A chip maker needs a plasma etch system that cuts deep, narrow holes in silicon oxide on 300 mm wafers. It will run day and night beside an automated pod transport. Its front closes an opening in the clean-room wall; the rest stands in the service area behind.

Pods of 25 wafers arrive at three places. Between pod and vacuum the wafers may meet only filtered air. The plasma burns fluorocarbon, argon and oxygen, and eats whatever it touches, so the exposed parts are changed often. One technician must be able to do that without a crane, while wafers keep flowing through the rest of the system. RF generators, dry pumps and chillers stand elsewhere and are not part of this order. The system must satisfy SEMI S2 for safety.

| Item | Target or limit |
|---|---|
| Volume | 40 systems a year |
| Output | at least 60 wafers an hour, with 120 s of etching each |
| Pod places (fixed) | three, 505 mm apart, seats 900 mm above the floor; SEMI E57 and E62 |
| Wafers in a pod (fixed) | 44 to 284 mm above the seat |
| Wall opening (fixed) | 1,800 mm wide, 2,300 mm high, wall 100 mm thick |
| Floor space | at most 2,500 mm wide, 3,000 mm deep |
| Height | at most 2,650 mm, also when open for service |
| Heaviest section moved in | 800 kg |
| Etching pressure | 0.03 to 0.1 mbar at 500 sccm of gas |
| Pressure before etching | below 0.00005 mbar |
| Wafer cooling | coolant at 0 to 50 °C, 4 kW of plasma heat |
| Build cost | at most 1.5 million US dollars |

The designer's answer:

**How many chambers, and how they share the work**

Two chambers give 2 × 3,600 / 120 = 60 wafers an hour only if changing a wafer takes no time. Three leave 180 s per wafer, so 60 s for the exchange. I take three.

Each chamber gets its own load lock, vacuum arm and stand, and docks to a common clean-air front end. Each lock has two wafer buffers, so the next wafer can wait under vacuum while the last one is etched.

| Choice | Taken | Alternative | Why it loses |
|---|---|---|---|
| Wafer transfer | three separate locks | one central vacuum robot | fewer arms, but opening its chamber stops all etching |
| Plasma source | two parallel electrodes | coil over a dielectric window | breaks fluorocarbon down further, which costs selectivity on oxide |
| Chamber lid | straight lift | rear hinge | the 650 mm high lid stack would swing back to a total depth of 3,199 mm |
| Vacuum transfer | folding arm | single slide | 815 mm of travel, in a lock room 596 mm long |
| Port covers | vacuum-cast polyurethane | injection moulding | 120 of each a year must carry a steel tool |

**Three wide modules behind a narrow wall opening**

A module's base is 736 mm wide, so the modules stand at 750 mm pitch. The front face is 1,764 mm wide. The outer wafer slits reach 920 mm from the middle, but the cabinet's frame ends at 860 mm. Two shallow end bays, behind the wall, take the difference.

In the wall opening the front leaves 18 mm free at each side, 2,300 − 2,192 = 108 mm above and 50 mm under the sill. Strips of folded sheet close this from behind. At the sides and above they lap the wall by 30 mm, on 8 mm of foam. The strips end 5 mm over the floor, so that the cabinet can roll; sealant closes the rest once it is levelled.

To stand square to an outer lock, the robot would travel 750 mm each way. Its sled reaches 150 mm to one side, which makes 900 mm: too far. Travel is therefore ±600 mm, and turn and reach move together at the outer locks. The handover then lies 150 mm aside and 610 mm behind the robot's axis, √(150² + 610²) = 628 mm away. The arm reaches 2 × 200 × sin 68° + 300 = 671 mm.

The lift moves the wafer plane from 934 to 1,314 mm. That covers the pods' 944 to 1,184 mm and the locks' 1,295 mm.

**Arms that stay straight and clean**

Both kinds of arm have two equal links, coupled by steel bands at 2:1 and 1:2, so that one motor moves the blade along a straight line. Each band has three loose plies of 0.04 mm. On the 28 mm pulley they bend at 193,000 × 0.04 / 28 = 276 MPa; one solid 0.12 mm band would see three times that. Tension comes on top; the bands' fatigue life, running day and night, must be worked out from both.

The blades are alumina. The robot's blade holds the wafer in a 300.3 mm nest, 1.2 mm deep.

**A fixed 40 mm plasma gap**

The upper electrode takes 60 MHz to make the plasma, the lower one 2 MHz to draw the ions. A moving electrode would need a large bellows, so I check whether a fixed gap lets the wafer in. The blade passes 24 mm above the chuck, and the forearm under it 5 mm above the focus ring. The pins lift the wafer to 34 mm, which leaves 5 mm below the shower plate. It fits.

The electrostatic chuck has 0.9 mm of alumina over its electrode, 0.8 mm under the helium grooves. At 3 kV that is 3.8 kV/mm. The wafer's self-bias can add to the 3 kV; the total is still to be compared with the alumina's breakdown strength.

Coolant flows through channels brazed into the electrode. At 15 l/min of water, 4 kW warms it by 4,000 / (0.25 × 4,190) = 3.8 K. The glycol mix needed at 0 °C warms somewhat more. In the 6 mm bore of the chuck's hoses, 15 l/min runs at 0.00025 / (π/4 × 0.006²) = 8.8 m/s. If the chiller can't supply the pressure this takes, the bore must grow.

At 0.03 mbar, 500 sccm is 8.4 mbar l/s, or 280 l/s. The 1,900 l/s turbo pump leaves the rest for losses in baffle, manifold and pendulum valve.

**Lids under one atmosphere**

- **Chamber lid:** air presses on the 508 mm seal with 0.101 × π/4 × 508² = 20.5 kN. Vacuum does the clamping; the lifting column bears only weight. Lid, shower head and matcher are estimated at 110 kg, 373 mm from the column: 1.08 kN × 0.373 m = 403 N m, against its 600 N m.
- **Room below it:** the lid rises 250 mm. The 138 mm high liner clears the body with 82 mm left under the shower plate.
- **Guard for the upper insulator:** the insulator comes out only upward, after the 26.5 kg matcher. A separate alumina ring therefore takes the plasma's wear: 10 mm thick under the insulator, 6.5 mm round its flank, up to the lid. Six ceramic screws hold it from below. It weighs 3.7 kg and is 43 mm high. The raised shower plate hangs 250 − 43 = 207 mm over the liner, so the ring drops clear of it with 207 − 43 = 164 mm to spare. The joint behind the ring runs 30 + 33 = 63 mm from the live electrode to the earthed lid, and must be tested for arcing at 60 MHz.
- **Lock lid:** 35 mm of aluminium over a 424 mm span bends at about 0.46 × 0.101 × 424² / 35² = 7 MPa. Stiffness keeps the seal even.
- **Opening it by hand:** plate and lifter weigh on the hinge with 84 + 25 = 109 N m. The gas spring gives 1,000 N × 0.055 m = 55 N m, so the shut lid still rests on its seal. A stay locks it open.

**Materials and processes at 40 systems a year**

The cost limit rules out hard tooling and favours catalogue valves, drives and pumps.

| Pieces | Material | Process | What it asks of the shape |
|---|---|---|---|
| Cabinet frame, stands | mild steel S235 | sawn and drilled tube, welded | straight members, butt joints |
| Panels, boxes | steel DC01 | cut and folded | flanges with open corners |
| Chamber and lock bodies | aluminium 6061-T6 | milled from solid | deep inside corners of at least 16 mm radius in plan |
| Chamber liner | aluminium 6061-T6 | turned, milled, black anodised | lifts out whole |
| Electrodes | aluminium 6061-T6 | machined, brazed | channels open to one face |
| Insulators, chuck | ceramic Al2O3 | fired, ground | no threads |
| Shower plate, focus ring | crystal silicon | ground | stepped flat faces, no threads |
| Port plates, doors | aluminium 6061-T6 | milled, doors anodised | pockets from few sides |
| Port covers | cast polyurethane | vacuum cast, painted | walls mostly about 4 mm |

I mill the bodies because a casting's pores can leak, and its seal faces need machining anyway.

**Bought parts and safety**

Pumps, valves, gauges, matchers, gas panels, motors, guides and fan filters are bought. Four emergency-offs, one in front and one on each gas box, drop two contactors in series. Switches on lids and docking cut arm, gates, buffers, gas and RF in their own module.

**Order of assembly**

1. Weld and coat the frames.
2. Fit floor, track, robot, aligner, filters and controls; then the ports and skins.
3. On each stand, mount the pump stack, then deck, chuck and chamber body.
4. Add lock, arm and gates, then the lids with shower head and matcher.
5. Fit vacuum lines, covers and gas box.
6. Set the cabinet's strips against the wall, level it and seal it to the floor. Level and dock the modules, connect, leak-test and teach.

**Check against the brief**

| Target | Verdict |
|---|---|
| 40 a year | served by processes without hard tooling |
| 60 wafers an hour | to be tested; 60 s available for each exchange, and 60 s a wafer for all the track robot's moves |
| Pod places and wafer heights | met: three at 505 mm, seats at 900 mm, all slots in reach; fit to SEMI E57 and E62 to be gauged |
| Wall opening | fits: 1,764 × 2,237 mm with the lifting eyes; the taller roof box stands behind the wall; strips behind the wall close the gap round the front |
| Floor space | met: about 2,300 × 2,660 mm |
| Height | met: 2,390 mm, lids open or shut |
| Section of 800 kg | about 700 kg by estimate; to be weighed |
| Pressures and gas flow | to be tested |
| Cooling | 3.8 K rise worked out for water; pressure loss in the hoses to be worked out; flow and wafer temperature to be tested |
| Filtered air | two fan filters above, slotted floor below; to be tested |
| Cleaning by one person, others running | the layout gives room for liner (about 6 kg), baffle, rings, shower plate and the 3.7 kg guard that takes the upper insulator's wear; one person's reach over the gas box, 405 + 294 = 699 mm to the liner's far edge, to be tried; the guard's joint to be tested for arcing at 60 MHz |
| Automated pod transport | open: the ports' signal link to it isn't in the model yet and must be added |
| SEMI S2 | to be assessed |
| 1.5 million dollars | not costed; served by cast covers, folded sheet and catalogue units |

The weak spot is the 14 mm between module bases. The right flanks of the first two modules are reached only from under the lock or after undocking, and their lower matchers come out only after undocking. A wider pitch would ease this, but at 900 mm the robot would need 680 mm of reach and has 671 mm, and the system would be about 2,600 mm wide, over its limit. So this stays open: the lower matchers need a way out to the rear, unless the buyer accepts undocking. The single track robot is the other open point: if it stops, all three chambers wait. The buyer must be asked whether that calls for a second robot.

design.py (build123d, millimetres) builds the pieces and their assembly, and ends with product, the parts list, where each made piece names the folder of its shop programs. Part 1 of 11:

FILE: design.py
import math
from collections import defaultdict
from typing import NamedTuple

from build123d import *


# Three-chamber 300 mm oxide etcher. Each module has its own datum, on the floor:
# cabinet and ports: the middle of the port mounting plane; etch module: the middle of its docking face;
# chamber stack: the chuck's axis; robot: its turning axis. y runs rearward.

X, Y, Z = Vector(1, 0, 0), Vector(0, 1, 0), Vector(0, 0, 1)
CUT, KEEP = Mode.SUBTRACT, Mode.INTERSECT
SIDES = (-1, 1)

STEEL, SHEET, STAINLESS = "mild steel S235", "steel DC01", "stainless steel 304"
ALU, ALU_SHEET, ALUMINA, RESIN = "aluminium 6061-T6", "aluminium 5052-H32", "ceramic Al2O3", "cast polyurethane"
WHITE, IVORY, CREAM, VIOLET = "#dedde0 paint", "#d6d7cf paint", "#e4dfc0 paint", "#7a76b8 paint"
BRIGHT, HARD_COAT, NAVY, BLACK = "aluminium", "#6b665e hard anodised aluminium", "#262064 anodised aluminium", "black plastic"

CLEAR_HOLE = {3: 3.4, 4: 4.5, 5: 5.5, 6: 6.6, 8: 9, 10: 11}
COUNTERBORE = {3: 6.5, 4: 8, 5: 10, 6: 11, 8: 15, 10: 18}
CAP_HEAD = {3: 5.5, 4: 7, 5: 8.5, 6: 10, 8: 13, 10: 16}
CAP_KEY = {3: 2.5, 4: 3, 5: 4, 6: 5, 8: 6, 10: 8}
THREAD_PITCH = {3: 0.5, 4: 0.7, 5: 0.8, 6: 1, 8: 1.25, 10: 1.5, 12: 1.75, 16: 2}
PRESS = 0.03  # interference of pressed pins and sleeves
PLAY = 0.1  # between the fixed and the moving part of a bought unit
SNAP_PLAY, SNAP_BARB = 0.4, 0.4  # a snap-in stem is so much thinner than its hole, and catches so far behind it
SKIN, CORNER_GAP = 1.5, 0.5  # sheet of panels and covers, and the gap between their flanges
WAFER = 300
SLIT_W, SLIT_H = 336, 50  # slit 300
CORD, GROOVE_W, GROOVE_DEPTH = 5, 6.5, 3.9  # vacuum O-rings lie against their grooves' inner walls, squeezed 22%
GAS_STUB, GAS_BORE, RF_JACK = 21.7, 4.6, 20  # face seal 1/4; 7-16 jack


class Screws(NamedTuple):
    """Like screws: they point along way, their heads bear at points, and they pass grip before the thread takes them."""
    kind: str
    d: float
    length: float
    way: Vector
    grip: float
    points: list


def grid(xs, ys, zs):
    """All points of the given coordinates."""
    many = lambda v: v if isinstance(v, (tuple, list, range)) else (v,)
    return [Vector(x, y, z) for x in many(xs) for y in many(ys) for z in many(zs)]


def both(size, middle=0):
    return (middle - size, middle + size)


def ring(diameter, count, z, start=0, centre=(0, 0)):
    """Points evenly spaced on a level circle."""
    angles = [math.radians(start + 360 * k / count) for k in range(count)]
    return [Vector(centre[0] + diameter / 2 * math.cos(a), centre[1] + diameter / 2 * math.sin(a), z) for a in angles]


def radial(point):
    return Vector(point.X, point.Y, 0).normalized()


def facing(point, way, across=None):
    return Location(Plane(point, across, way) if across is not None else Plane(point, z_dir=way))


# ---------------------------------------------------------------- sizes: cabinet

PORT_PITCH = 505
LANE_PITCH = 750  # between the wafer paths of the etch modules
PORTS = (-PORT_PITCH, 0, PORT_PITCH)
LANES = (-LANE_PITCH, 0, LANE_PITCH)
TUBE = 40
FRAME_X, FRAME_DEPTH, FRAME_TOP = 860, 620, 2190
INNER_X, REAR_Y = FRAME_X - TUBE, FRAME_DEPTH - TUBE
SILL = (50, 170)
PORT_HEAD_Z, INTAKE_Z = 1370, 1390  # the port plates lap the head rail, which reaches up to the filters' ledge
LEDGE_Z = 1530  # the fan filters stand here
DECK_RAIL = (1750, 1830)
TOP_RAIL_Z = FRAME_TOP - TUBE
PORT_POST_W, DOCKING_POST_DEPTH = 120, 30
PORT_POSTS = [PORT_PITCH * k for k in (-1.5, -0.5, 0.5, 1.5)]
BEARERS, BEARER_W = (-700, 0, 700), 60
BAY_X, BAY_Y, BAY_Z = 965, 235, (930, LEDGE_Z - TUBE)  # end bays for the aligner and the outer wafer paths
HANDOVER_Z = 1295  # wafer plane between robot and lock
OUTER_SLIT_Z = HANDOVER_Z - 8
FACE_X, FACE_Y, TOP_FACE_Y = 882, -30, -35
TOP_PANEL_T = 2
POST_COVER_X, POST_COVER_Z, SEAM_Z, SEAM = 740, 205, 1795, 1
GRILLE_X, GRILLE_Z = 720, (1560, 1761)
GRILLE_SLOT, GRILLE_PITCH, GRILLE_COUNT = (19, 5), (25.8, 8.5), (27, 22)
ROOF_Z = FRAME_TOP + SKIN
ROOF_BOX, ROOF_BOX_TOP = (-693, -274, 200, 570), 2388
STRIP_Y, STRIP_X, STRIP_TOP, FOAM_W, FOAM_T = 108, 930, 2330, 25, 8  # the strips lap the back of the clean-room wall, whose front lies in the port plane
SIDE_STRIP_Z = (5, ROOF_Z - CORNER_GAP)
FEET = grid(both(690), (TUBE / 2, REAR_Y + TUBE / 2), 0)
CASTORS = grid(both(822), (TUBE / 2, REAR_Y + TUBE / 2), SILL[0])
EYES = grid(both(792), (TUBE / 2, REAR_Y + TUBE / 2), ROOF_Z)
STOP_BOX, STOP_FACE_Y = (800, 876, 1132, 1274), -85
STOP_BUTTON = Vector(838, STOP_FACE_Y - 1, 1205)
GUARD_X, GUARD_Y, GUARD_Z, GUARD_BAR, GUARD_WALL = (-826, -806), (-445, -42), (778, 1712), 30, 3
GUARD_PLUGS = (833, 931, 1086, 1199, 1294, 1471)
CURTAIN_X = GUARD_X[0] - 29

PORT_BOLTS = Screws("Cap screw", 8, 20, Y, 10, grid(both(215), -10, (60, 745, 1362)))
TOP_PANEL_SCREWS = grid((-788, -38, 788), TOP_FACE_Y, (1811, 2174))
PANEL_HOOKS, HOOK_W, HOOK_DROP = grid(both(600), TUBE / 2, FRAME_TOP), 12, 12  # the top panel hangs on them while its screws are out
POST_COVER_SCREWS = grid((785, 846), FACE_Y, 1769)
INTAKE_SCREWS = Screws("Button screw", 5, 10, Y, SKIN, grid(both(600), -SKIN, 1811))
SIDE_SCREWS = Screws("Button screw", 5, 10, -X, SKIN, grid(FRAME_X + SKIN, 20, range(200, 2121, 480)) + grid(FRAME_X + SKIN, 600, (200, 870, 1570, 2120)))
REAR_SCREWS = Screws("Button screw", 5, 10, -Y, SKIN, grid(both(375), FRAME_DEPTH + SKIN, 2170))
DOCKING_BOLT_X, DOCKING_BOLT_Z = both(95), 125  # they draw each module's stand to the rear sill, and hold the rear panel's foot
DOCKING_PIN_D, DOCKING_PIN_Z = 10, 1210  # a pin in an upright slot centres each slit on its mouth; the feet set its height
DOCKING_BOLTS = Screws("Docking bolt", 10, 16, -Y, SKIN, grid([lane + x for lane in LANES for x in DOCKING_BOLT_X], FRAME_DEPTH + SKIN, DOCKING_BOLT_Z))
ROOF_BOX_SCREWS = Screws("Button screw", 5, 10, -Z, 2 * SKIN, grid((-640, -330), 595, ROOF_Z + SKIN))
DECK_SCREWS = Screws("Button screw", 5, 10, -Z, 3, grid(both(840), both(50, 310), DECK_RAIL[1] + 3))
FILTER_SCREWS = Screws("Cap screw", 5, 10, Y, 2, grid(both(280), -2, LEDGE_Z - 20))
FILTERS, FILTER_SIZE, FILTER_LEDGE_W = both(368), (730, 575, 170), 140  # the filters pass between the post covers
CONTROL_SCREWS = Screws("Button screw", 5, 10, -Z, 2, grid(0, both(140), 2))
CONTROLS = dict(zip(("Robot drives", "Power supply", "System controller"), grid((-480, 0, 480), 310, DECK_RAIL[1] + 3)))
POST_FOOT_SCREWS = Screws("Button screw", 5, 10, Y, SKIN, grid(both(790), -SKIN, POST_COVER_Z - 9))
STOP_BOX_SCREWS = Screws("Cap screw", 3, 6, -Y, SKIN, grid(STOP_BUTTON.X, FACE_Y + SKIN, (STOP_BOX[2] + 12, STOP_BOX[3] - 12)))
GUARD_SCREWS = Screws("Button screw", 5, 40, Y, -FACE_Y + 3, grid(-790, FACE_Y - 3, (830, 1085, 1340)))
PANE_SCREWS = Screws("Button screw", 5, 10, X, 4, grid(GUARD_X[0] - 4, (GUARD_Y[0] + 60, GUARD_Y[1] - 45), (GUARD_Z[0] + GUARD_BAR / 2, GUARD_Z[1] - GUARD_BAR / 2)))
CURTAIN_SCREWS = Screws("Cap screw", 5, 20, X, 12, grid(GUARD_X[0] - 12, GUARD_Y[0] + 15, (830, 1670)))

# ---------------------------------------------------------------- sizes: mains, air and cable ways

MAINS_PLATE, MAINS_Z = (-680, -287, 270, 555), ROOF_Z + 3
ROOF_HATCH = (-560, -300, 220, 280)
DIN_RAIL, DIN_LENGTH, DIN_HEIGHT = Vector(-484, 400, MAINS_Z), 380, 7.5
SWITCHGEAR = {"Main breaker": -630, "Supply breaker": -585, "Main contactor": -544, "Second contactor": -498, "Safety relay": -452, "Terminal row": -374}  # places along the rail
CLAMP_ROWS = dict(zip(SWITCHGEAR, ((3, 17.8, 85), (2, 17.8, 85), (3, 14, 85), (3, 14, 85), (8, 5, 100), (12, 8.2, 48))))  # clamps a side, their pitch, and the size between the sides
CLAMP_Z, UPPER_TIER = MAINS_Z + DIN_HEIGHT + 22, 32  # coils, mirror contacts and the start circuit have their clamps so much higher
HATCH_TIES = grid((-475, -410, -378, -340, -445, -520), MAINS_PLATE[2], ROOF_Z - 40)
MAINS_GLAND, MAINS_WAY, MAINS_WAY_D = Vector(-800, FRAME_DEPTH + SKIN, 1900), Vector(SWITCHGEAR["Main breaker"], 525, MAINS_Z), 25
ISOLATOR, ISOLATOR_SIZE, ISOLATOR_PITCH = Vector(MAINS_GLAND.X, 435, DECK_RAIL[1] + 3), (70, 70, 100), 14  # on the control deck
ISOLATOR_KNOB, ISOLATOR_DIAL = Vector(-FRAME_X - 4, ISOLATOR.Y, 1890), 66  # its handle stands outside the left side panel
START_BUTTON, START_BEZEL = Vector(ISOLATOR_KNOB.X, 170, ISOLATOR_KNOB.Z), 30  # beside it
RISER_X, RISER_Y, RISER_HOLE = FRAME_X - TUBE / 2, 57, 25  # the looms run down behind the front corner posts
CURTAIN_LEAD_Z, POST_TIE_Z, RAIL_TIE_Y, GUARD_TIE_Y = 770, (1680, 1350, 1060, 850, 330), 190, (-330, -140)
DECK_TIE_X, DECK_LANES = (-180, 200), (90, 115, 140)
FRONT_FLOOR_TIES, REAR_FLOOR_TIES = grid((-620, -220, 300, 745), 192, SILL[1]), grid((-600, -120), 530, SILL[1])
CONTROL_SOCKETS, FAN_SOCKETS = dict(zip(CONTROLS, (range(-140, 141, 40), (-50, 50), range(-140, 141, 40)))), (150, 200)
AIR_INLET = Vector(800, FRAME_DEPTH, SILL[1] + 60)
FEED_HOLE, FEED_SOCKETS = Vector(320, FRAME_DEPTH, 1900), (-50, -10, 30)  # for the modules' 24 V, 208 V, earth and bus, from the backs of the three units
FEED_TIES = grid(FEED_HOLE.X, FRAME_DEPTH + SKIN, (1720, 1340, 960, 580, 240))
AIR_UNIT = Vector(FRAME_X - TUBE / 2, 160, SILL[1])

DIN_RAIL_SCREWS = Screws("Button screw", 4, 8, -Z, 1, grid(both(DIN_LENGTH / 2 - 9, DIN_RAIL.X), DIN_RAIL.Y, MAINS_Z + 1))
ISOLATOR_SCREWS = Screws("Cap screw", 5, 10, -Z, 4, grid(ISOLATOR.X, both(43, ISOLATOR.Y), ISOLATOR.Z + 4))
START_SCREWS = Screws("Cap screw", 5, 10, -Z, 4, grid(START_BUTTON.X + 50, both(30, START_BUTTON.Y), ISOLATOR.Z + 4))
EARTH_STUD = Vector(-665, 490, MAINS_Z)
AIR_UNIT_SCREWS = Screws("Cap screw", 5, 10, -Z, 4, grid(0, both(42), 4))

# ---------------------------------------------------------------- sizes: load port

PLATE_X, PLATE_Y, PLATE_Z = 235, -20, (43, 1380)
SEAT_Z = 900  # pod seating plane
DOOR_Y, DOOR_BACK, DOOR_Z, DOOR_W, DOOR_H = -12, 16, SEAT_Z + 166.5, 365, 323
DOOR_R, DOOR_GAP, DOOR_PIN_SEAT, SEAT_PIN_SEAT = 14, 1.5, 7, 9
DOCK_STROKE, PULL_STROKE, DOOR_STROKE = 70, 45, 350
DOCK_OUT = (40, 0, 0)
POD_Y = DOOR_Y - 166  # the wafers' axis in a docked pod
SEAT_PINS = [Vector(-115, POD_Y + 80, SEAT_Z), Vector(115, POD_Y + 80, SEAT_Z), Vector(0, POD_Y - 120, SEAT_Z)]  # load port
SEAT_SENSORS = [Vector(-82, POD_Y + 80, SEAT_Z), Vector(19, POD_Y - 116, SEAT_Z)]  # beside the pod's V grooves
LATCH, LATCH_LEAD = Vector(0, POD_Y + 57, SEAT_Z), 2.8
KEYS = grid(both(129), DOOR_Y, DOOR_Z)  # port door
DOOR_PINS = [Vector(-70, DOOR_Y, DOOR_Z + 105), Vector(70, DOOR_Y, DOOR_Z - 105)]
TABLE_Z, TABLE_T = 868, 6
TABLE_X, TABLE_NOSE_X, TABLE_SHOULDER_Y, TABLE_Y = 190, 125, -446, -474
NOSE_X, NOSE_Z = 98, 806
CHEEK_X = (176, 186)
DOCK_X, DOCK_Y, DOCK_Z = 125, (-310, -78), TABLE_Z + 3
DOCK_RAIL_X, DOCK_BLOCK_Y, DOCK_RAIL_Y, DOCK_RAIL_Z = 70, -235, (-280, -120), TABLE_Z + 13
DOCK_ROD = Vector(32, -170, TABLE_Z + 10)
COVER_X, COVER_T, COVER_SEAM_Z = 196, 4, 754
SURROUND_Y, SURROUND_Z = -484, 856
PEDESTAL_Y, PEDESTAL_Z = -222, 62
COVE = ((630, 0, COVER_T), (670, 4, COVER_T), (700, 14, 4.5), (725, 32, 5.5), (742, 55, 7), (COVER_SEAM_Z, 90, 9))  # height, how far the pedestal's front stands out, and its level thickness
PORT_SWITCH = (-20, 29, 204, 262)
BRACKET_T = 3
HEADER_Y, HEADER_Z, HEADER_BEVEL_Z = -55, (1263, 1382), 1283
DISPLAY = (50, 137, 1302, 1337)
CARRIER_Z = 640  # the door drive's carriage, door shut
LOAD_BUTTON = Vector(152, -416, TABLE_Z)
SEAL_RIM, SEAL_RIM_Z = ((205, PLATE_Y), (197, DOOR_Y)), (TABLE_Z + 17, HEADER_Z[0] - 5)
ARM_SLOT = (-8, 28, CARRIER_Z - DOOR_STROKE - 32, CARRIER_Z + 70)
BOARD, BOARD_SIZE, BOARD_T, BOARD_RELIEF_Y = Vector(105, PLATE_Y, 665), (136, 110), 1.6, PLATE_Y + 4
ISLAND, ISLAND_VALVES, VALVE_PITCH = Vector(112, PLATE_Y, 550), ("door lift", "dock", "pod latch", "door pull", "keys", "cups"), 16
DISPLAY_WAY_X, DISPLAY_WAY_Y, DISPLAY_WAY_Z = 201, -9, (738, 1320)  # the display's cable lies in a groove behind the plate
DOOR_LOOM, DOCK_LOOM = Vector(135, PLATE_Y, 455), Vector(-30, -180, SEAT_Z - 9)  # where they are tied
PORT_SOCKETS = {  # the board's sockets J1 to J10 and their nets; V24 is the fused 24 V
    "bus": ("+24V", "GND", "BUS_A", "BUS_B"),
    "service": ("V24", "SERVICE"),
    "valves": ("V24", *[valve.upper().replace(" ", "_") for valve in ISLAND_VALVES]),
    "mapper": ("V24", "GND", "WAFER"),
    "pull": ("V24", "DOOR_SHUT", "DOOR_BACK"),
    "lift": ("V24", "DOOR_UP", "DOOR_DOWN"),
    "dock": ("V24", "SEAT_1", "V24", "SEAT_2", "V24", "GND", "TAG_RX", "TAG_TX"),
    "stroke": ("V24", "DOCKED", "UNDOCKED"),
    "button": ("V24", "LOAD", "LAMP"),
    "display": ("V24", "GND", "SCL", "SDA"),
}
SURROUND_TIE = Vector(DOCK_LOOM.X, -190, COVER_SEAM_Z)
PORT_ENTRY = Vector(165, 0, 215)  # for the port's bus cable and air
CUP_PORTS = [pin + X * 12 * side for pin in DOOR_PINS for side in SIDES][1:]

CHEEK_SCREWS = Screws("Cap screw", 6, 20, -Y, 10, grid(0, -10, (775, 845)))
TABLE_SCREWS = Screws("Countersunk screw", 4, 12, -Z, TABLE_T, grid(0, -260, TABLE_Z))
CHEEKS = [Pos(x, 0, 0) for x in both(sum(CHEEK_X) / 2)]
NOSE_SCREWS = Screws("Button screw", 4, 8, Y, SKIN, grid(both(86), TABLE_Y - 3, NOSE_Z + 14))
DOCK_RAIL_SCREWS = Screws("Cap screw", 3, 8, -Z, 3.5, grid(0, [25 * (k - 2.5) for k in range(6)], 3.5))
DOCK_BLOCK_SCREW = Screws("Cap screw", 3, 8, -Z, TABLE_T, grid(10, 7.5, 13 + TABLE_T))
DOCK_CYLINDER_SCREWS = Screws("Cap screw", 4, 10, Z, TABLE_T, [Vector(DOCK_ROD.X + 12 * side, -225 + 45 * side, TABLE_Z - TABLE_T) for side in SIDES])
DOCK_ROD_SCREW = Screws("Countersunk screw", 4, 20, -Y, 10, grid(DOCK_ROD.X, DOCK_Y[1], DOCK_ROD.Z))
READER_SCREWS = Screws("Cap screw", 4, 45, Y, 38, grid(both(31), DOCK_Y[0] - 38, 880))
LIFT_SCREWS = Screws("Cap screw", 6, 20, Y, 10, grid(-72, PLATE_Y - 10, (205, 725)))
PULL_SCREWS = Screws("Cap screw", 5, 20, -X, 12, grid(-24, -50, both(34, CARRIER_Z)))
DOOR_ARM_SCREWS = Screws("Cap screw", 5, 20, -X, 12, grid(6, (-130, -90), CARRIER_Z))
DOOR_SCREWS = Screws("Cap screw", 6, 20, -Y, 10, grid(0, DOOR_BACK + 10, (940, 1030)))
MAPPER_SCREWS = Screws("Cap screw", 5, 20, -Y, 12, grid(both(150), DOOR_BACK + 12, DOOR_Z + 152))
HEADER_SCREWS = Screws("Cap screw", 4, 16, Y, 8, grid(both(139), PLATE_Y - 8, 1276))
BRACKET_SCREWS = Screws("Cap screw", 5, 10, Y, BRACKET_T, grid((-25, 64), PLATE_Y - BRACKET_T, 152))
BOARD_SCREWS = Screws("Cap screw", 3, 8, Y, BOARD_T, grid(both(BOARD_SIZE[0] / 2 - 5, BOARD.X), PLATE_Y - BOARD_T, BOARD.Z))
ISLAND_SCREWS = Screws("Cap screw", 4, 16, Y, 8, grid(both(58, ISLAND.X), PLATE_Y - 8, ISLAND.Z))
PEDESTAL_SCREW = Screws("Button screw", 5, 10, Y, COVER_T, grid(64, PEDESTAL_Y + 8, 280))

# ---------------------------------------------------------------- sizes: wafer arms, robot and aligner

BIG_PULLEY, SMALL_PULLEY, BAND_W, BAND_T = 56, 28, 8, 0.12  # three loose plies of 0.04: the small pulley is 700 plies across
LEAF_W, LEAF_PIN, LEAF_PIN_ANGLE, LEAF_SWING = 3.9, 1.5, 35, 101  # a small pulley swings so far each way from where its two pins straddle the link's line
ANCHOR_D, ANCHOR_R, ANCHOR_ANGLE = 3, 25, 22  # the bands' pin in a large pulley
BIG_END, SMALL_END, LINK_WALL = 36, 22, 6.5
LINK_Z, LINK_ROOF_Z = (4, 28), 18  # an arm's heights count from its underside
FOREARM_Z, FOREARM_FLOOR_Z = (31, 45), 35
BLADE_Z = (49, 52)
NOSE_TOP_Z = -3  # the drive's face
ELBOW_BEARING_Z, WRIST_BEARING_Z, BEARING_W, BEARING_D, INNER_RING_D = 14, 35.5, 10, (10, 19), 12.4
POST_FOOT, POST_FLARE = 16, 1  # the elbow post's rim is spun over into a countersink
BEARING_SEAT, ELBOW_SPIGOT = BEARING_D[1] - 0.01, 24.04  # ground press seats
BAND_Z, BAND_FLANGE, TENON = (7.5, 36), 0.8, (6, 3)
BLADE_RELIEF, WAFER_PAD = 0.4, 8
NEST_D, NEST_Z, NEST_LEAD = WAFER + 0.3, (51.2, 52.4), 0.7  # the robot's blade: wafer pocket 300, from its pads to its rim
ROBOT_LINK, ROBOT_BLADE, ROBOT_ANGLES = 200, 300, (-31, 68)  # the links' angle off the folded line
ROBOT_Y, TRACK_TRAVEL, TRACK_LENGTH = 335, 600, 1480  # at the outer locks turn and reach move together, and keep the wafer on the middle of the slit
BED_Z = (SILL[1] + 2, SILL[1] + 22)
MAGNET_BED, MAGNET_Z = (700, 42, 6), BED_Z[1] - 10
GUIDE_H, RAIL_PITCH = 30, 60  # profile rail 20
SLED_X, SLED_Y, SLED_Z = (-150, 90), (-135, 150), (BED_Z[1] + GUIDE_H, BED_Z[1] + GUIDE_H + 15)
COLUMN_X, COLUMN_TOP = SLED_X[0] + 20, 845
SADDLE_X = (COLUMN_X + GUIDE_H, COLUMN_X + GUIDE_H + 15)
LIFT_STROKE, LIFT_UP = 380, 365  # the lifted pieces' heights are those at the foot of the stroke
LIFT_SCREW, LIFT_LEAD, NUT_Z = Vector(-58, 110, 375), 10, 389
SHELF_Z, TURN_FACE_Z, ROBOT_ARM_Z = (330, 345), 445, 883
QUILL_D, QUILL_TOP = 90, ROBOT_ARM_Z + NOSE_TOP_Z - 12
ALIGNER, ALIGNER_TOP = Vector(-790, 400, BAY_Z[0]), 1040
CHAIN, CHAIN_R, CHAIN_RUN, CHAIN_INSIDE, CHAIN_OUTSIDE = Vector(0, 195, BED_Z[0]), 75, 322, (57, 25), (73, 35)
CHAIN_TOP = CHAIN.Z + 2 * CHAIN_R + CHAIN_OUTSIDE[1]
LIFT_LOOP, LOOP_WINDOW_Z = Vector(COLUMN_X, -100, 600), (630, 700)  # the lift's cable loop hangs from this tie
CARRIER_TIE = Vector(SLED_X[0], CHAIN.Y, CHAIN_TOP + 1)
COLUMN_TIES = (Vector(SLED_X[0], LIFT_LOOP.Y, 480), LIFT_LOOP)
COIL_LEAD, LIFT_SOCKET = Vector(-15, 0, SLED_Z[0]), LIFT_SCREW + Vector(-30, 0, -85)

TRACK_RAILS = [Pos(0, y, BED_Z[1]) * Rot(0, 0, 90) for y in both(92)]
TRACK_BLOCKS = [Pos(x, 0, 0) * rail for rail in TRACK_RAILS for x in (-85, 65)]
LIFT_RAILS = [facing((COLUMN_X, y, 570), X, Y) for y in both(45)]
LIFT_BLOCKS = [facing((COLUMN_X, y, 400), X, Y) for y in both(45)]
TRACK_STOPS = [Pos(SLED_X[0] - TRACK_TRAVEL - 2, 0, 0) * Rot(0, 0, 180), Pos(SLED_X[1] + TRACK_TRAVEL + 2, 0, 0)]

BED_BOLTS = Screws("Cap screw", 8, 20, -Z, 12, grid(BEARERS, both(58, ROBOT_Y), SILL[1] + 12))
TRACK_RAIL_SCREWS = Screws("Cap screw", 5, 20, -Z, 9, grid(0, range(-720, 721, RAIL_PITCH), 9))
LIFT_RAIL_SCREWS = Screws("Cap screw", 5, 20, -Z, 9, grid(0, range(-240, 241, RAIL_PITCH), 9))
BLOCK_SCREWS = Screws("Cap screw", 5, 10, -Z, 5, [Vector(16 * side, 18 * side, GUIDE_H + 5) for side in SIDES])
MAGNET_SCREWS = Screws("Cap screw", 4, 10, -Z, 3.5, grid(range(-660, 661, RAIL_PITCH), both(35), BED_Z[1] - 6.5))
COIL_SCREWS = Screws("Cap screw", 5, 10, -Z, 5, grid(both(50), 0, SLED_Z[0] + 5))
TRACK_STOP_SCREWS = Screws("Cap screw", 8, 20, -Z, 8, grid(30, both(25), BED_Z[1] + 8))
COLUMN_SCREWS = Screws("Cap screw", 8, 30, X, 11, grid(COLUMN_X - 11, (-85, 0, 135), SLED_Z[0] + 20))
LIFT_MOUNT_SCREWS = Screws("Cap screw", 5, 20, X, 10, grid(COLUMN_X - 10, both(22, LIFT_SCREW.Y), LIFT_SCREW.Z + 6))
LIFT_MOTOR_SCREWS = Screws("Cap screw", 5, 10, -Z, 4, ring(70, 2, LIFT_SCREW.Z + 4, 45, tuple(LIFT_SCREW)))
SHELF_SCREWS = Screws("Cap screw", 6, 20, X, 8, grid(SADDLE_X[1] - 8, (-66, 0, 66), sum(SHELF_Z) / 2))
NUT_BLOCK_SCREWS = Screws("Cap screw", 5, 20, X, 9, grid(SADDLE_X[1] - 9, both(20, LIFT_SCREW.Y), NUT_Z + 32))
NUT_SCREWS = Screws("Cap screw", 5, 10, Z, 4, ring(38, 2, NUT_Z + 6, 90, tuple(LIFT_SCREW)))
TURN_BASE_SCREWS = Screws("Cap screw", 6, 20, Z, 8, ring(130, 3, SHELF_Z[1] - 8))
TURN_FACE_SCREWS = Screws("Cap screw", 5, 20, -Z, 10, ring(112, 3, TURN_FACE_Z + 10))
REACH_DRIVE_SCREWS = Screws("Cap screw", 4, 16, -Z, 7, ring(QUILL_D - 10, 3, NOSE_TOP_Z - 5))
CHAIN_SCREWS = Screws("Cap screw", 4, 16, -Z, 7, grid(CHAIN.X - 20, both(22, CHAIN.Y), CHAIN.Z + 5))
CARRIER_SCREWS = Screws("Cap screw", 5, 10, X, 2, grid(SLED_X[0] - 2, (110, 138), CHAIN_TOP + 48))
CROWN_SCREWS = Screws("Cap screw", 6, 20, -Z, 6, grid(COLUMN_X - 10, (-80, 110), COLUMN_TOP + 6))
SHROUD_SCREWS = [Screws("Button screw", 5, 10, Y * -side, SKIN, grid(COLUMN_X - 10, y + side * SKIN, 540)) for side, y in zip(SIDES, SLED_Y)]
PULLEY_SCREWS = Screws("Cap screw", 4, 16, -Z, 9, ring(41, 2, NOSE_TOP_Z + 9))
SHOULDER_SCREWS = Screws("Countersunk screw", 4, 20, -Z, 10, ring(14, 2, LINK_Z[1]))
BLADE_SCREWS = Screws("Button screw", 3, 10, -Z, 3, ring(29, 2, BLADE_Z[1]))
ALIGNER_SCREWS = Screws("Cap screw", 5, 20, -Z, 10, [Vector(p.X, p.Y, ALIGNER.Z + 10) for p in DECK_SCREWS.points[:2]])
ALIGNER_MOTOR_SCREWS = Screws("Cap screw", 4, 16, -Z, 10, ring(46, 2, ALIGNER.Z + 10, 45, tuple(ALIGNER)))
CHUCK_FLAT = ALIGNER + Vector(4.5, 0, 24)  # the set screw bears here
NOTCH_SENSOR_SCREWS = Screws("Cap screw", 4, 16, Z, 10, grid(both(8, ALIGNER.X), ALIGNER.Y + 168, ALIGNER.Z))

# ---------------------------------------------------------------- sizes: etch module stand

MODULE_Y = 625  # the docking faces, behind the port plane
CHAMBER_Y = 1135
BAR = 30
BASE_X, BASE_Y, BASE_Z = 348, (680, 1435), (100, 150)
STEP_RAIL_X, FRONT_POST_Y = 240, (70, 100)
DOCKING_REACH = MODULE_Y + FRONT_POST_Y[0] + TUBE - FRAME_DEPTH - SKIN  # from the rear panel to behind the step tie
LOCK_RAIL_X, LOCK_RAIL_Z, CROSS_Y = 245, (1092, 1122), (647, 677)
MID_POST_X, MID_SPLICE_Y = 345, 746
REAR_POST_X, REAR_POST_Y = 325, (1310, 1380)
GUSSET_X, GUSSET_T = REAR_POST_X + 25, 4
DECK_X, DECK_Y, DECK_Z, DECK_ARM_X = 350, (850, 1480), (1103, 1128), 205
LOCK_Z = (1147, 1330)
LOCK_BEARER_Y = 235  # the lock stands on it, and is bolted to the inner gate behind
HINGE, HINGE_SHELF_Z, SOCKET_TOP = Vector(272, 127, 1400), 1170, 1250
HINGE_FLOAT = 1  # upward and to each side: the vented lid lies level on its O-ring, and vacuum draws it down
REST_TOP = 1335
STAND_FEET = grid(both(STEP_RAIL_X), 130, 0) + grid(both(BASE_X), (717, 1227), 0)
STEP_Z, STEP_LENGTH, STEPS, STEP_HANDLE_X = 222, 231, (283.5, 516.5), 203
CASTOR_HOLES = (238, 295)  # in the step rails
GATE_COVER = ((-268, 244, 777, 1150), (-140, 130, 570, 777), (-50, 20, 130, 570))  # its three steps: x, x, z, z
UTILITY_X = (255, 364)
AIR_BOX, WATER_BOX = (803, 935, BASE_Z[1], 590), (941, 1146, BASE_Z[1], 550)
SERVICE_PLUG = Vector(UTILITY_X[1], AIR_BOX[1] - 14, 450)
WATER_PORTS = grid(330, WATER_BOX[1], (505, 465, 425, 385))
SUPPLY_VALVES, PURGE_TAP = Vector(150, FRONT_POST_Y[1] - 2, BASE_Z[1]), Vector(-14, 26, 100)  # a second nitrogen outlet, for the turbo pump
DUCT_X, REAR_DUCT = 372, (1405, 1500, 270, DECK_Z[0] - 1)
SKIRT_X, SKIRT_Z = 310, 982
RISER, RISER_CLAMP_Z = Vector(REAR_POST_X + 9, 1275, 340), 650
GAS_BOX_X, GAS_BOX_Y, GAS_BOX_Z, GAS_STICKS = 335, (REAR_POST_Y[1], 1540), (380, 820), range(-220, 221, 40)

SOCKET_BOLTS = Screws("Hexagon bolt", 8, 20, -X, 10, grid(25, HINGE.Y, (1205, 1234)))
LOCK_BOLTS = Screws("Cap screw", 8, 40, Z, 25, grid(both(150), LOCK_BEARER_Y, LOCK_RAIL_Z[1]))
DECK_BOLTS = Screws("Cap screw", 8, 30, -Z, 16, grid(both(DECK_ARM_X), 885, DECK_Z[0] + 16) + grid(both(REAR_POST_X), sum(REAR_POST_Y) / 2, DECK_Z[0] + 16))
STEP_SCREW = Screws("Button screw", 5, 10, -X, SKIN, grid(STEP_RAIL_X + TUBE / 2 + SKIN, 75, 128))
GATE_COVER_SCREWS = Screws("Button screw", 5, 40, -Y, BAR, grid(both(237), FRONT_POST_Y[1], 860))
UTILITY_SCREWS = Screws("Cap screw", 6, 20, -Z, SKIN + 10, grid(BASE_X - 8, (885, 1075), BASE_Z[1] + SKIN + 10))  # each holds a box and the unit that stands in it
POST_DUCT_SCREWS = Screws("Duct screw", 5, 30, -X, DUCT_X - GUSSET_X, grid(DUCT_X, 1350, (433, 717)))
SKIRT_SCREWS = Screws("Button screw", 5, 10, Z, SKIN, grid(SKIRT_X - 10, (900, 1270), DECK_Z[0] - SKIN))
RISER_SCREW = Screws("Cap screw", 6, 20, Y, 10, grid(REAR_POST_X - 17, REAR_POST_Y[0] - 10, RISER_CLAMP_Z))
GAS_BOX_SCREWS = Screws("Cap screw", 8, 20, -Y, SKIN + 12, grid(both(314), GAS_BOX_Y[0] + SKIN + 12, 770))
GAS_DOOR_SCREW = Screws("Cap screw", 3, 6, -Y, SKIN, grid(0, GAS_BOX_Y[1] + SKIN, GAS_BOX_Z[0] + 10))

# ---------------------------------------------------------------- sizes: module controls and lines

MODULE_BOARD, MODULE_BOARD_SIZE = Vector(308, AIR_BOX[1] - SKIN, 400), (280, 100)
BISTABLE = ("outer gate", "inner gate", "front buffer", "rear buffer")  # two coils and two outlets: they stay as they are without power
PILOTS = (*BISTABLE, "lock pump", "lock vent", "roughing", "gauge", "foreline", "lift pins", "chuck coolant", "lid coolant")
PILOT_BLOCK, PILOT_PITCH = Vector(UTILITY_X[1] - 5, 840, BASE_Z[1] + SKIN), 12
BUS = ("GND", "BUS_A", "BUS_B")
# The interlocks lie in series. LIDS_SHUT works the relay that powers arm, gates and buffers; CHAMBER_SHUT, behind the pressure switches,
# the one that powers the gas panel and the chuck's 3 kV; RF_ENABLE has passed the flow switches too.
MODULE_SOCKETS = {  # the board's sockets from J1 on, and their nets
    "supply": ("+24V", "GND"),
    "bus": BUS,
    "pilots": ("V24", *[valve.upper().replace(" ", "_") for valve in PILOTS if valve not in BISTABLE]),
    "motion pilots": ("PILOT_24V", *[f"{valve} {coil}".upper().replace(" ", "_") for valve in BISTABLE for coil in "AB"]),
    "arm": ("ARM_24V", *BUS),
    "pendulum": ("VALVE_24V", *BUS),
    "hoist": ("HOIST_24V", *BUS),
    "gas": ("GAS_24V", *BUS),
    "lower matcher": ("BIAS_24V", *BUS),
    "upper matcher": ("SOURCE_24V", *BUS),
    "turbo": BUS,
    "outer gate": ("V24", "OUTER_OPEN", "OUTER_SHUT"),
    "inner gate": ("V24", "INNER_OPEN", "INNER_SHUT"),
    "front buffer": ("V24", "FRONT_UP", "FRONT_DOWN"),
    "rear buffer": ("V24", "REAR_UP", "REAR_DOWN"),
    "lift pins": ("V24", "PINS_UP", "PINS_DOWN"),
    "lock gauge": ("V24", "GND", "LOCK_MBAR"),
    "manometer": ("HEATER_24V", "GND", "CHAMBER_MBAR"),
    "docking switch": ("V24", "DOCKED"),
    "lock switch": ("DOCKED", "LOCK_SHUT"),
    "chamber switch": ("LOCK_SHUT", "LIDS_SHUT", "LIDS_SHUT", "CHAMBER_SHUT"),
    "flow switches": ("CHAMBER_SHUT", "RF_ENABLE"),
    "generators": ("RF_ENABLE", "GND"),
}
PILOT_LOOPS, PILOT_LOOP_Y = (280, 298, 316, 334), (850, 1015)  # the coolant valves' air passes from box to box
SKIRT_WINDOW = (RISER.Y - 30, RISER.Y + 20, 1040, 1090)
LEG_TIES, BOX_TIE, RAIL_TIES = grid(2 * REAR_POST_X - GUSSET_X, sum(REAR_POST_Y) / 2, (740, 880)), Vector(268, 1090, WATER_BOX[3]), grid(0, (260, 600), BASE_Z[0])
GAS_SOCKET = Vector(268, GAS_BOX_Y[0] + 30, 420)
GAS_INLETS, GAS_LINE_D, GLAND_T = grid(GAS_STICKS, GAS_BOX_Y[0] + 23, 440), 6.35, 3  # the site's lines are coupled inside the exhausted box
GAS_OUTLETS = grid(both(20, 120), GAS_BOX_Y[0] + 23, 792)  # process gas and backside helium
GAS_AIR, GAS_PILOT = GAS_SOCKET + X * 34, GAS_OUTLETS[0] - X * 40  # the panel's air supply, and its pilot line to the gas inlet valve
GAS_EXHAUST, EXHAUST_D, COLLAR_L = Vector(-250, sum(GAS_BOX_Y) / 2 + 10, GAS_BOX_Z[0]), 50, 46
AIR_TAPS = [PILOT_BLOCK + Vector(-28, y, 22) for y in both(17)]  # unswitched air, for the shield's purge and the gas panel
STAND_EARTH = Vector(150, sum(REAR_POST_Y) / 2, BASE_Z[1])
REAR_STOP = Vector(-100, GAS_BOX_Y[1] - 40, GAS_BOX_Z[1] + 40)
REAR_STOP_SOCKET = REAR_STOP + Vector(-40, -44, 0)

MODULE_BOARD_SCREWS = Screws("Cap screw", 3, 6, Y, BOARD_T, grid(MODULE_BOARD.X, MODULE_BOARD.Y - BOARD_T, both(MODULE_BOARD_SIZE[0] / 2 - 5, MODULE_BOARD.Z)))
REAR_STOP_SCREWS = Screws("Cap screw", 3, 8, -Z, 4, grid(both(48, REAR_STOP.X), REAR_STOP.Y - 28, GAS_BOX_Z[1] + 4))
COLLAR_SCREWS = Screws("Cap screw", 3, 6, Z, 2, ring(66, 2, -2))

# ---------------------------------------------------------------- sizes: load lock

LOCK_X, LOCK_NOSE_X, LOCK_TAIL_X, LOCK_Y, LOCK_FLOOR_Z = 232, 200, 215, (100, 760), 1170
LOCK_PLAN = ((LOCK_NOSE_X, 140, 26), (LOCK_X, 190), (LOCK_X, 617), (LOCK_TAIL_X, 645, 26), (LOCK_TAIL_X, LOCK_Y[1]))
LOCK_ROOM = ((172, 146), (207, 205), (207, 625), (175, 690), (175, 742))
LID_TOP, LID_BEVEL = 1365, 10
WINDOW_Y, WINDOW_Z, WINDOW_SIZE, WINDOW_T = 433, 1279, (276, 92), 10
GATE_DEPTH, GATE_STROKE, INNER_SLIT_Z = 80, 60, 1255
GATES = {"outer gate": Pos(0, LOCK_Y[0] - GATE_DEPTH, OUTER_SLIT_Z), "inner gate": Pos(0, LOCK_Y[1], INNER_SLIT_Z)}
DOCKING_X, DOCKING_Y, DOCKING_Z = 182, 5, (1154, 1410)
SHOULDER, LOCK_LINK, PICK = Vector(115, 437, 1210), 290, Vector(-115, 136, 0)
BUFFERS = {"front buffer": (320, 34), "rear buffer": (622, 14)}  # place and stroke
BUFFER_ROD_X, BUFFER_Z = 182, SHOULDER.Z + BLADE_Z[0] - 1
LIFT_CYLINDER_L, LIFT_SWITCH = 105, Vector(-22, 0, 0)  # the air lifts' end switches lie in a rail on this side
LOCK_ANGLES = [math.degrees(math.asin((y - PICK.Y - SHOULDER.Y) / (2 * LOCK_LINK))) for y in (BUFFERS["front buffer"][0], CHAMBER_Y)]
LOCK_PORT = Vector(120, 147, LOCK_Z[0])
LOCK_VENT, LOCK_GAUGE = LOCK_PORT + Vector(-62, 0, -45), LOCK_PORT + Vector(-110, 0, -45)
LIFTER_X, LIFTER_Z, LIFTER_END, LIFTER_BARS = (242, 262), (1388, 1411), 772, (290, 600)
STRUT_HEAD, STRUT_FOOT = Vector(0, 182, 1372), Vector(0, 182, 1107)  # one strut bears half of the lid, whose weight still seats the seal
STRUT_X = 282  # it stands outside the stay's swing
STAY_FOOT, STAY_KINK, STAY_KNEE, STAY_HEAD, STAY_W, STAY_T = Vector(0, 227, 1252), Vector(0, 290, 1300), Vector(0, 332, 1356), Vector(0, 225, 1372), 18, 4
STAY_ELBOW, STAY_TAIL = STAY_KNEE + (STAY_KNEE - STAY_KINK).normalized() * 25, 30
STAY_PAST = 4  # the stay is straight when the lid stands upright; its weight then drops the knee so many degrees past centre
STAY_SWING = (STAY_HEAD - STAY_KNEE).get_angle(STAY_KNEE - STAY_FOOT) + STAY_PAST
STAY_STOP_R = (STAY_ELBOW.Z - STAY_KNEE.Z + (STAY_W + CAP_HEAD[4]) / 2) / math.sin(math.radians((STAY_KNEE - STAY_FOOT).get_angle(Y) - STAY_PAST))
STAY_RELIEF = Vector(0, 265, 1355)  # the straightened upper link passes the strut's pin here
LOCK_SWITCHES = [Pos(LOCK_NOSE_X, 57, 1299), Pos(LOCK_TAIL_X, 743, 1289)]
MAGNET_RISE = Z * 50  # from a switch's middle to its coded magnet, which lies 6 over its head
LOCK_MAGNET = facing(LOCK_SWITCHES[1].position + MAGNET_RISE, X, Y)
DOCKING_MAGNETS = [facing(Vector(lane + LOCK_NOSE_X, FRAME_DEPTH + SKIN, LOCK_SWITCHES[0].position.Z) + MAGNET_RISE, Y, X) for lane in LANES]

WINDOW_SCREWS = Screws("Cap screw", 4, 16, -X, 6, grid(6, both(61), both(38)) + grid(6, both(130), 0))
WINDOWS = [Pos(side * LOCK_X, WINDOW_Y, WINDOW_Z) * Rot(0, 0, 90 - 90 * side) for side in SIDES]
GATE_BOLTS = Screws("Cap screw", 6, 30, Y, 18, grid(both(190), GATE_DEPTH - 18, (-90, 30)))
GATE_SEALS, GATE_THREADS = ((176, 41), (174, 32)), (140, 34)  # half sizes, front and back; the front seal rings the four blind threads
LOCK_WALL_SCREWS = Screws("Cap screw", 6, 30, Y, 18, grid(both(GATE_THREADS[0]), -18, both(GATE_THREADS[1])))
FLANGE_SCREWS = Screws("Cap screw", 6, 20, Y, 8, grid(both(GATE_THREADS[0]), -8, both(GATE_THREADS[1]))[::3])
ARM_DRIVE_SCREWS = Screws("Cap screw", 6, 30, Z, 15, ring(116, 3, LOCK_Z[0] - SHOULDER.Z - 15, 60))
ROD_SCREW = Screws("Countersunk screw", 4, 12, -Z, 5, grid(0, 0, 5))
LID_SCREWS = Screws("Cap screw", 8, 20, -Z, 3, grid(both(180), 0, LID_TOP + 3))
STAY_SCREWS = Screws("Cap screw", 6, 20, -X, 8, grid(LOCK_X + 8, STAY_FOOT.Y, both(22, STAY_FOOT.Z)))
STAY_STOP = Screws("Cap screw", 4, 6, X, 0, [STAY_KNEE + (STAY_HEAD - STAY_KNEE).normalized() * STAY_STOP_R])  # the lower link's tail meets its head
SWITCH_SCREWS = Screws("Cap screw", 4, 30, -X, 22, grid(22, both(8), 0))
ACTUATOR_SCREWS = Screws("Cap screw", 3, 8, -Z, 3, grid(both(9), 0, 3))

# ---------------------------------------------------------------- sizes: etch chamber, about its axis

BODY_R, BODY_TOP, BORE_R = 300, 1305, 250
MOUTH_Y, PAD_X = LOCK_Y[1] + GATE_DEPTH - CHAMBER_Y, 308
LID_R, LID_Z, NECK_R, COLLAR_Z = 305, (1318, 1372), 280, (1437, 1460)
SHIELD_R, SHIELD_TOP = 303, 1712
MATCHER_X, MATCHER_Y, MATCHER_TOP = 205, (-222, 235), 1920
MATCHER_PORTS = grid(both(18, -116), MATCHER_Y[0] - 70, 1785)
MATCHER_PLUGS = grid(range(-90, 31, 30), MATCHER_Y[0] - 20, MATCHER_TOP + 26)
SOURCE_SOCKET, BIAS_SOCKET = Vector(130, MATCHER_Y[1], 1800), Vector(60, 60, 980)
SOURCE_JACK, BIAS_JACK = Vector(40, MATCHER_Y[1], 1800), Vector(60, -50, 980)
SOURCE_EARTH = Vector(90, MATCHER_Y[1] + 10, 1750)

SERVICE_Y, SERVICE_X = -307, (-200, 177)
SIDE_BOX, SIDE_BOX_Y = (SERVICE_X[1], 301, 1515, 1732), (-340, -180)
UNION = Vector(262, -280, SIDE_BOX[3])
AIR_INLETS = grid((-68, 50), SERVICE_Y - 3, 1652)
BLOWER, PURGE_HOLES = Vector(144, SERVICE_Y - 3, 1660), grid(-182, SERVICE_Y - 3, (1677, 1693))
VENT_D, VENT_PITCH, NOZZLE_D, FEED_BORE = 5, 8, 44, 50
CHUCK_Z, CHUCK_R, ELECTRODE_R, ELECTRODE_Z, PEDESTAL_R = 1235, 148, 165, (1170, 1222), 186
SHOWER_R, SHOWER_Z, UPPER_SEAT_Z, CAP_Z = 190, (CHUCK_Z + 40, CHUCK_Z + 50), 1330, (1345, 1355)
SHOWER_PAD_T = 0.5
LIFT_PINS, PIN_STROKE, SPIDER_Z, SPIDER_T = ring(170, 3, 0, 90), 35, DECK_Z[1] - 9, 5
SPIDER_GAP, PIN_NOSE = 1.5, 14  # the spider runs in a pocket of its own shape, in deck and insulator
BAFFLE_Z, SLEEVE_R, SLEEVE_BORE_R = 1185, 177.5, ELECTRODE_R + 0.75
WALL_SEAL, INSULATOR_SEAL, ELECTRODE_SEAL = 508, 448, 394  # the round O-rings' bores
SERVICE_WAY = Vector(129, 0, ELECTRODE_Z[0])  # coolant, helium, 2 MHz and chuck voltage come up here in air
CHUCK_COOLANT, HELIUM_PORT, RF_ROD = [SERVICE_WAY + Y * y for y in both(37)], SERVICE_WAY + Y * 14, SERVICE_WAY - Y * 10
CHANNEL_Z, CHANNEL_W = (ELECTRODE_Z[0] + 12, ELECTRODE_Z[1] - 10), 12
CHANNEL_TURNS = ((CHUCK_COOLANT[1] - Z * ELECTRODE_Z[0]).length, 108, 60)  # their radii
CHANNEL_CROSSING = (38, 46)  # the angles at which it goes from the middle turn to the inner, 7 clear of a lift pin's hole
CHUCK_FOOT_Z, FOIL_Z, FOIL_MARGIN, HELIUM_RINGS = CHUCK_Z - 5, (CHUCK_Z - 1, CHUCK_Z - 0.9), 3, (60, 140)  # the chuck's buried electrode, and the grooves in its face
RF_SOCKET_D, CHUCK_LEAD_D = 12, 8  # the bias rod's contact band, and the sleeve of the chuck's lead
COOLANT_THREAD, HELIUM_THREAD, STEM_L = (12, 1), (6, 1), 9  # the ports in the electrodes
STANDPIPE_L, CONNECTOR_L = ELECTRODE_Z[0] - DECK_Z[0] + 21, 22  # the chuck's unions stand clear under the deck
FEED_D, FEED_PLUG = 24, Vector(RF_ROD.X + 16, RF_ROD.Y, 1018)  # the bias feed's elbow plugs into the matcher, which slides out along x
CLAMP_THREAD, CLAMP_THREAD_Z, CLAMP_RING_Z = (500, 3), (1362, 1390), (1356, 1386)  # the ring that holds the shower head down
INLET_VALVE_TOP, INLET_PILOT = 86, Vector(38, 0, 89)  # about the gas inlet
LID_COOLANT, GAS_INLET = grid(both(175), 0, CAP_Z[1]), Vector(0, 120, CAP_Z[1])
SHIELD_WINDOW = (-25, 25, 1530, 1560)  # the lid's lines come in at the back
DECK_TIE, SHIELD_TIE = Vector(0, DECK_Y[1] - CHAMBER_Y - 8, sum(DECK_Z) / 2), ring(2 * SHIELD_R, 1, 1545, 107)[0]  # they swing between these
HAND_HOLDS, HAND_HOLD_D, HAND_HOLD_R, HAND_HOLD_Z = (-160, -110, -62, -16, 20, 110, 160), 56, LID_R + 12, (LID_Z[1] - 30, LID_Z[1] - 6)
MANIFOLD_R, MANIFOLD_Z, TUNNEL_Y, TUNNEL_Z, DECK_WAY_SPREAD = 280, 878, 110, 935, 44
ISO_BORE_R, ISO_R, ISO_T, ISO_CIRCLE = 130.5, 167.5, 16, 310  # ISO-F250 flange
LOWER_MATCHER_TOP = TUNNEL_Z + 100
VALVE_Z, VALVE_NOSE, VALVE_PIVOT, VALVE_SWING = (720, 825), (265, 356), Vector(-190, -185, 0), 85
VALVE_SEAM_Y = -295  # the bonnet parts here
VALVE_CONTROL = (130, 215, -318, -163)
PUMP_R, PUMP_Z = 176, 300
VIEW_PORT = Vector(PAD_X, 10, 1255)
PAD_HOLES = grid(PAD_X, (-84, -64, 84), 1280) + grid(PAD_X, (-84, 94), 1228) + grid(PAD_X, (-42, 94), 1165)  # tapped, for the brackets of other detectors
GUIDE_ANGLE, GUIDE_R, GUIDE_BLOCK_TOP, LEDGE_T = -34, 346, 1335, 18
LID_WELLS, WELL_D, WELL_DEPTH = ring(2 * NECK_R, 9, 1386, -6) + ring(2 * LID_R, 9, 1331, -6), 12, 6
GUIDE_PIN = ring(2 * GUIDE_R, 1, GUIDE_BLOCK_TOP, GUIDE_ANGLE)[0]
LID_SWITCH = Pos(PAD_X, -158, 1327)
FORK_W, FORK_T = 48, 14
LID_MAGNET = facing((GUIDE_R + 2, FORK_W / 2, LID_Z[1] + FORK_T / 2), Y, X)  # on the guide fork
HOIST, HOIST_TOP, HOIST_STROKE = Vector(235, 290, DECK_Z[1]), 1330, 250
RAM_SPIGOT, LID_FLOAT, LUG_R, LUG_ANGLE = 40, 3, 40, 50  # the lid stands loose on the ram's shoulder, and rises on its seals when vented
LUG_OUT = X.rotate(Axis.Z, LUG_ANGLE)
HOIST_SOCKET, PUMP_SOCKETS = HOIST + Vector(-31, 0, -200), grid(100, both(25), PUMP_Z)
PUMP_WATER, PUMP_PURGE, PUMP_UNION_L = grid(both(25), 110, PUMP_Z), Vector(60, -100, PUMP_Z), 20

BODY_BOLTS = Screws("Cap screw", 10, 100, -Z, 84, ring(542, 4, DECK_Z[0] + 84, 45))  # through body and deck into the manifold; they bear a rotor crash
VALVE_BOLTS = Screws("Hexagon bolt", 10, 30, -Z, ISO_T, ring(ISO_CIRCLE, 12, VALVE_Z[1] + ISO_T))
PUMP_BOLTS = Screws("Cap screw", 10, 30, Z, ISO_T, ring(ISO_CIRCLE, 12, VALVE_Z[0] - ISO_T))
PUMP_GUARD_SCREW = Screws("Button screw", 5, 10, -Y, SKIN, grid(0, PUMP_R + SKIN, 475))
INSULATOR_SCREWS = Screws("Cap screw", 6, 30, -Z, 18, ring(352, 2, DECK_Z[1] + 18))
ELECTRODE_SCREWS = Screws("Cap screw", 6, 30, Z, 21, ring(304, 2, ELECTRODE_Z[0] - 21, 90))
FEED_SCREWS = Screws("Cap screw", 4, 10, Z, 3, grid(both(31, RF_ROD.X), RF_ROD.Y, DECK_Z[0] - 3))
SHOWER_SCREWS = Screws("Cap screw", 4, 16, Z, 6, ring(356, 6, SHOWER_Z[1] - 6) + ring(140, 3, SHOWER_Z[1] - 6, 30))  # ceramic screws, from below
INSULATOR_GUARD_SCREWS = Screws("Cap screw", 4, 16, Z, 10, ring(468, 6, LID_Z[0] - 10))  # the same screws; they end below the insulator's seal
MATCHER_SCREWS = Screws("Cap screw", 6, 20, Z, 3, grid(both(170), 0, SHIELD_TOP - 3))
SHIELD_SCREWS = [Screws("Button screw", 5, 10, Y * -side, 2, grid(0, side * SHIELD_R, COLLAR_Z[1] + 7)) for side in SIDES]
LOWER_MATCHER_SCREW = Screws("Cap screw", 5, 10, -Z, 2, grid(255, -100, TUNNEL_Z + 2))
VIEW_PLATE_SCREWS = Screws("Cap screw", 4, 16, -X, 8, [VIEW_PORT + Vector(8, side * 52 - 6, side * 30) for side in SIDES])
HOOD_SCREWS = Screws("Button screw", 4, 8, -X, SKIN, grid(PAD_X + 8 + SKIN, both(26, VIEW_PORT.Y), 1281))
GUIDE_FORK_SCREW = Screws("Cap screw", 6, 20, -Z, 8, grid(293, 0, LID_Z[1] + 8))
HOIST_SCREWS = Screws("Cap screw", 8, 30, -Z, 12, [HOIST + Vector(58 * side, 0, 12) + Y * 15 * (1 - side) for side in SIDES])
RAM_KEY = Screws("Cap screw", 8, 25, -LUG_OUT, 0, [Vector(HOIST.X, HOIST.Y, (HOIST_TOP + LID_Z[1]) / 2) + LUG_OUT * (LUG_R - 2)])  # its tip runs in the spigot's keyway
BLOWER_SCREW = Screws("Cap screw", 4, 10, Y, 6, grid(165, SERVICE_Y - 9, 1610))
MATCHER_CONTROL_SCREW = Screws("Cap screw", 4, 10, Y, 6, grid(-50, SERVICE_Y - 9, 1512))

# ---------------------------------------------------------------- sizes: vacuum lines

KF = {16: (30, 17.2, 20), 25: (40, 26.2, 28), 40: (55, 41.2, 44.5), 50: (75, 52.2, 57)}  # KF flange: outside, recess, tube
KF_GAP = 1.95  # half the centring ring's web
PUMP_LINE = (Vector(258, LOCK_PORT.Y, 1030), Vector(335, LOCK_PORT.Y, 1030), Vector(335, LOCK_PORT.Y, 950))
BYPASS_X, FORELINE_Y, FORELINE_Z, FORELINE_END_X, FORELINE_D = 297, 705, 425, -285, 48.3
FORELINE_VALVE = Vector(-110, 785, FORELINE_Z)
FORELINE_PILOT = FORELINE_VALVE + Vector(-120, 0, 38)
BYPASS_JOINTS = grid(BYPASS_X, FORELINE_Y, (356, 474, 843))
FORELINE_OUTLET = Vector(FORELINE_END_X, FORELINE_Y, 329)
BACKING_Y, ROUGHING_PORT = -PUMP_R - 40, Vector(150, -210, 915)  # about the chamber's axis
GAUGE_JOINTS, GAUGE_LOOP_Y, GAUGE_PORT_Y = grid(344, 905, (1160, 1270)), 990, 862
SWITCH_JOINTS, SWITCH_LENGTHS = grid(300, (826, 918), 1232), (22, 76)  # half-atmosphere switch and vacuum switch
GAUGE_PORT = Vector(LOCK_TAIL_X, GAUGE_PORT_Y - CHAMBER_Y, GAUGE_JOINTS[1].Z - 10)
ROUGHING_WAY, ROUGHING_BEND = [*grid(BYPASS_X, (FORELINE_Y + 22, 790), ROUGHING_PORT.Z), *grid(ROUGHING_PORT.X, (850, CHAMBER_Y + ROUGHING_PORT.Y), ROUGHING_PORT.Z)], 56
MANOMETER = Vector(290, 803, 1000)
PUMP_VALVE_SCREWS = Screws("Cap screw", 6, 20, Z, 10, [LOCK_PORT + Vector(36 * side, 36 * side, -10) for side in SIDES])


# ---------------------------------------------------------------- features, used inside BuildPart

def rounded_path(corners, radii, closed):
    """Lines through the corners, with an arc at each corner that has a radius."""
    stops = []
    for k, (corner, radius) in enumerate(zip(corners, radii)):
        if not radius:
            stops.append((corner, None, corner))
            continue
        back, on = (corners[k - 1] - corner).normalized(), (corners[(k + 1) % len(corners)] - corner).normalized()
        half = math.radians(back.get_angle(on)) / 2
        leg, rise = radius / math.tan(half), radius / math.sin(half) - radius
        stops.append((corner + back * leg, corner + (back + on).normalized() * rise, corner + on * leg))
    edges = []
    for k, (start, middle, end) in enumerate(stops):
        if middle is not None:
            edges.append(Edge.make_three_point_arc(start, middle, end))
        following = stops[(k + 1) % len(stops)][0]
        if (closed or k < len(stops) - 1) and (following - end).length > 1e-6:
            edges.append(Edge.make_line(end, following))
    return Wire(edges)


def outline(*corners):
    """A sketch from corners (u, v) or (u, v, radius)."""
    return Face(rounded_path([Vector(*c[:2]) for c in corners], [c[2] if len(c) > 2 else 0 for c in corners], True))
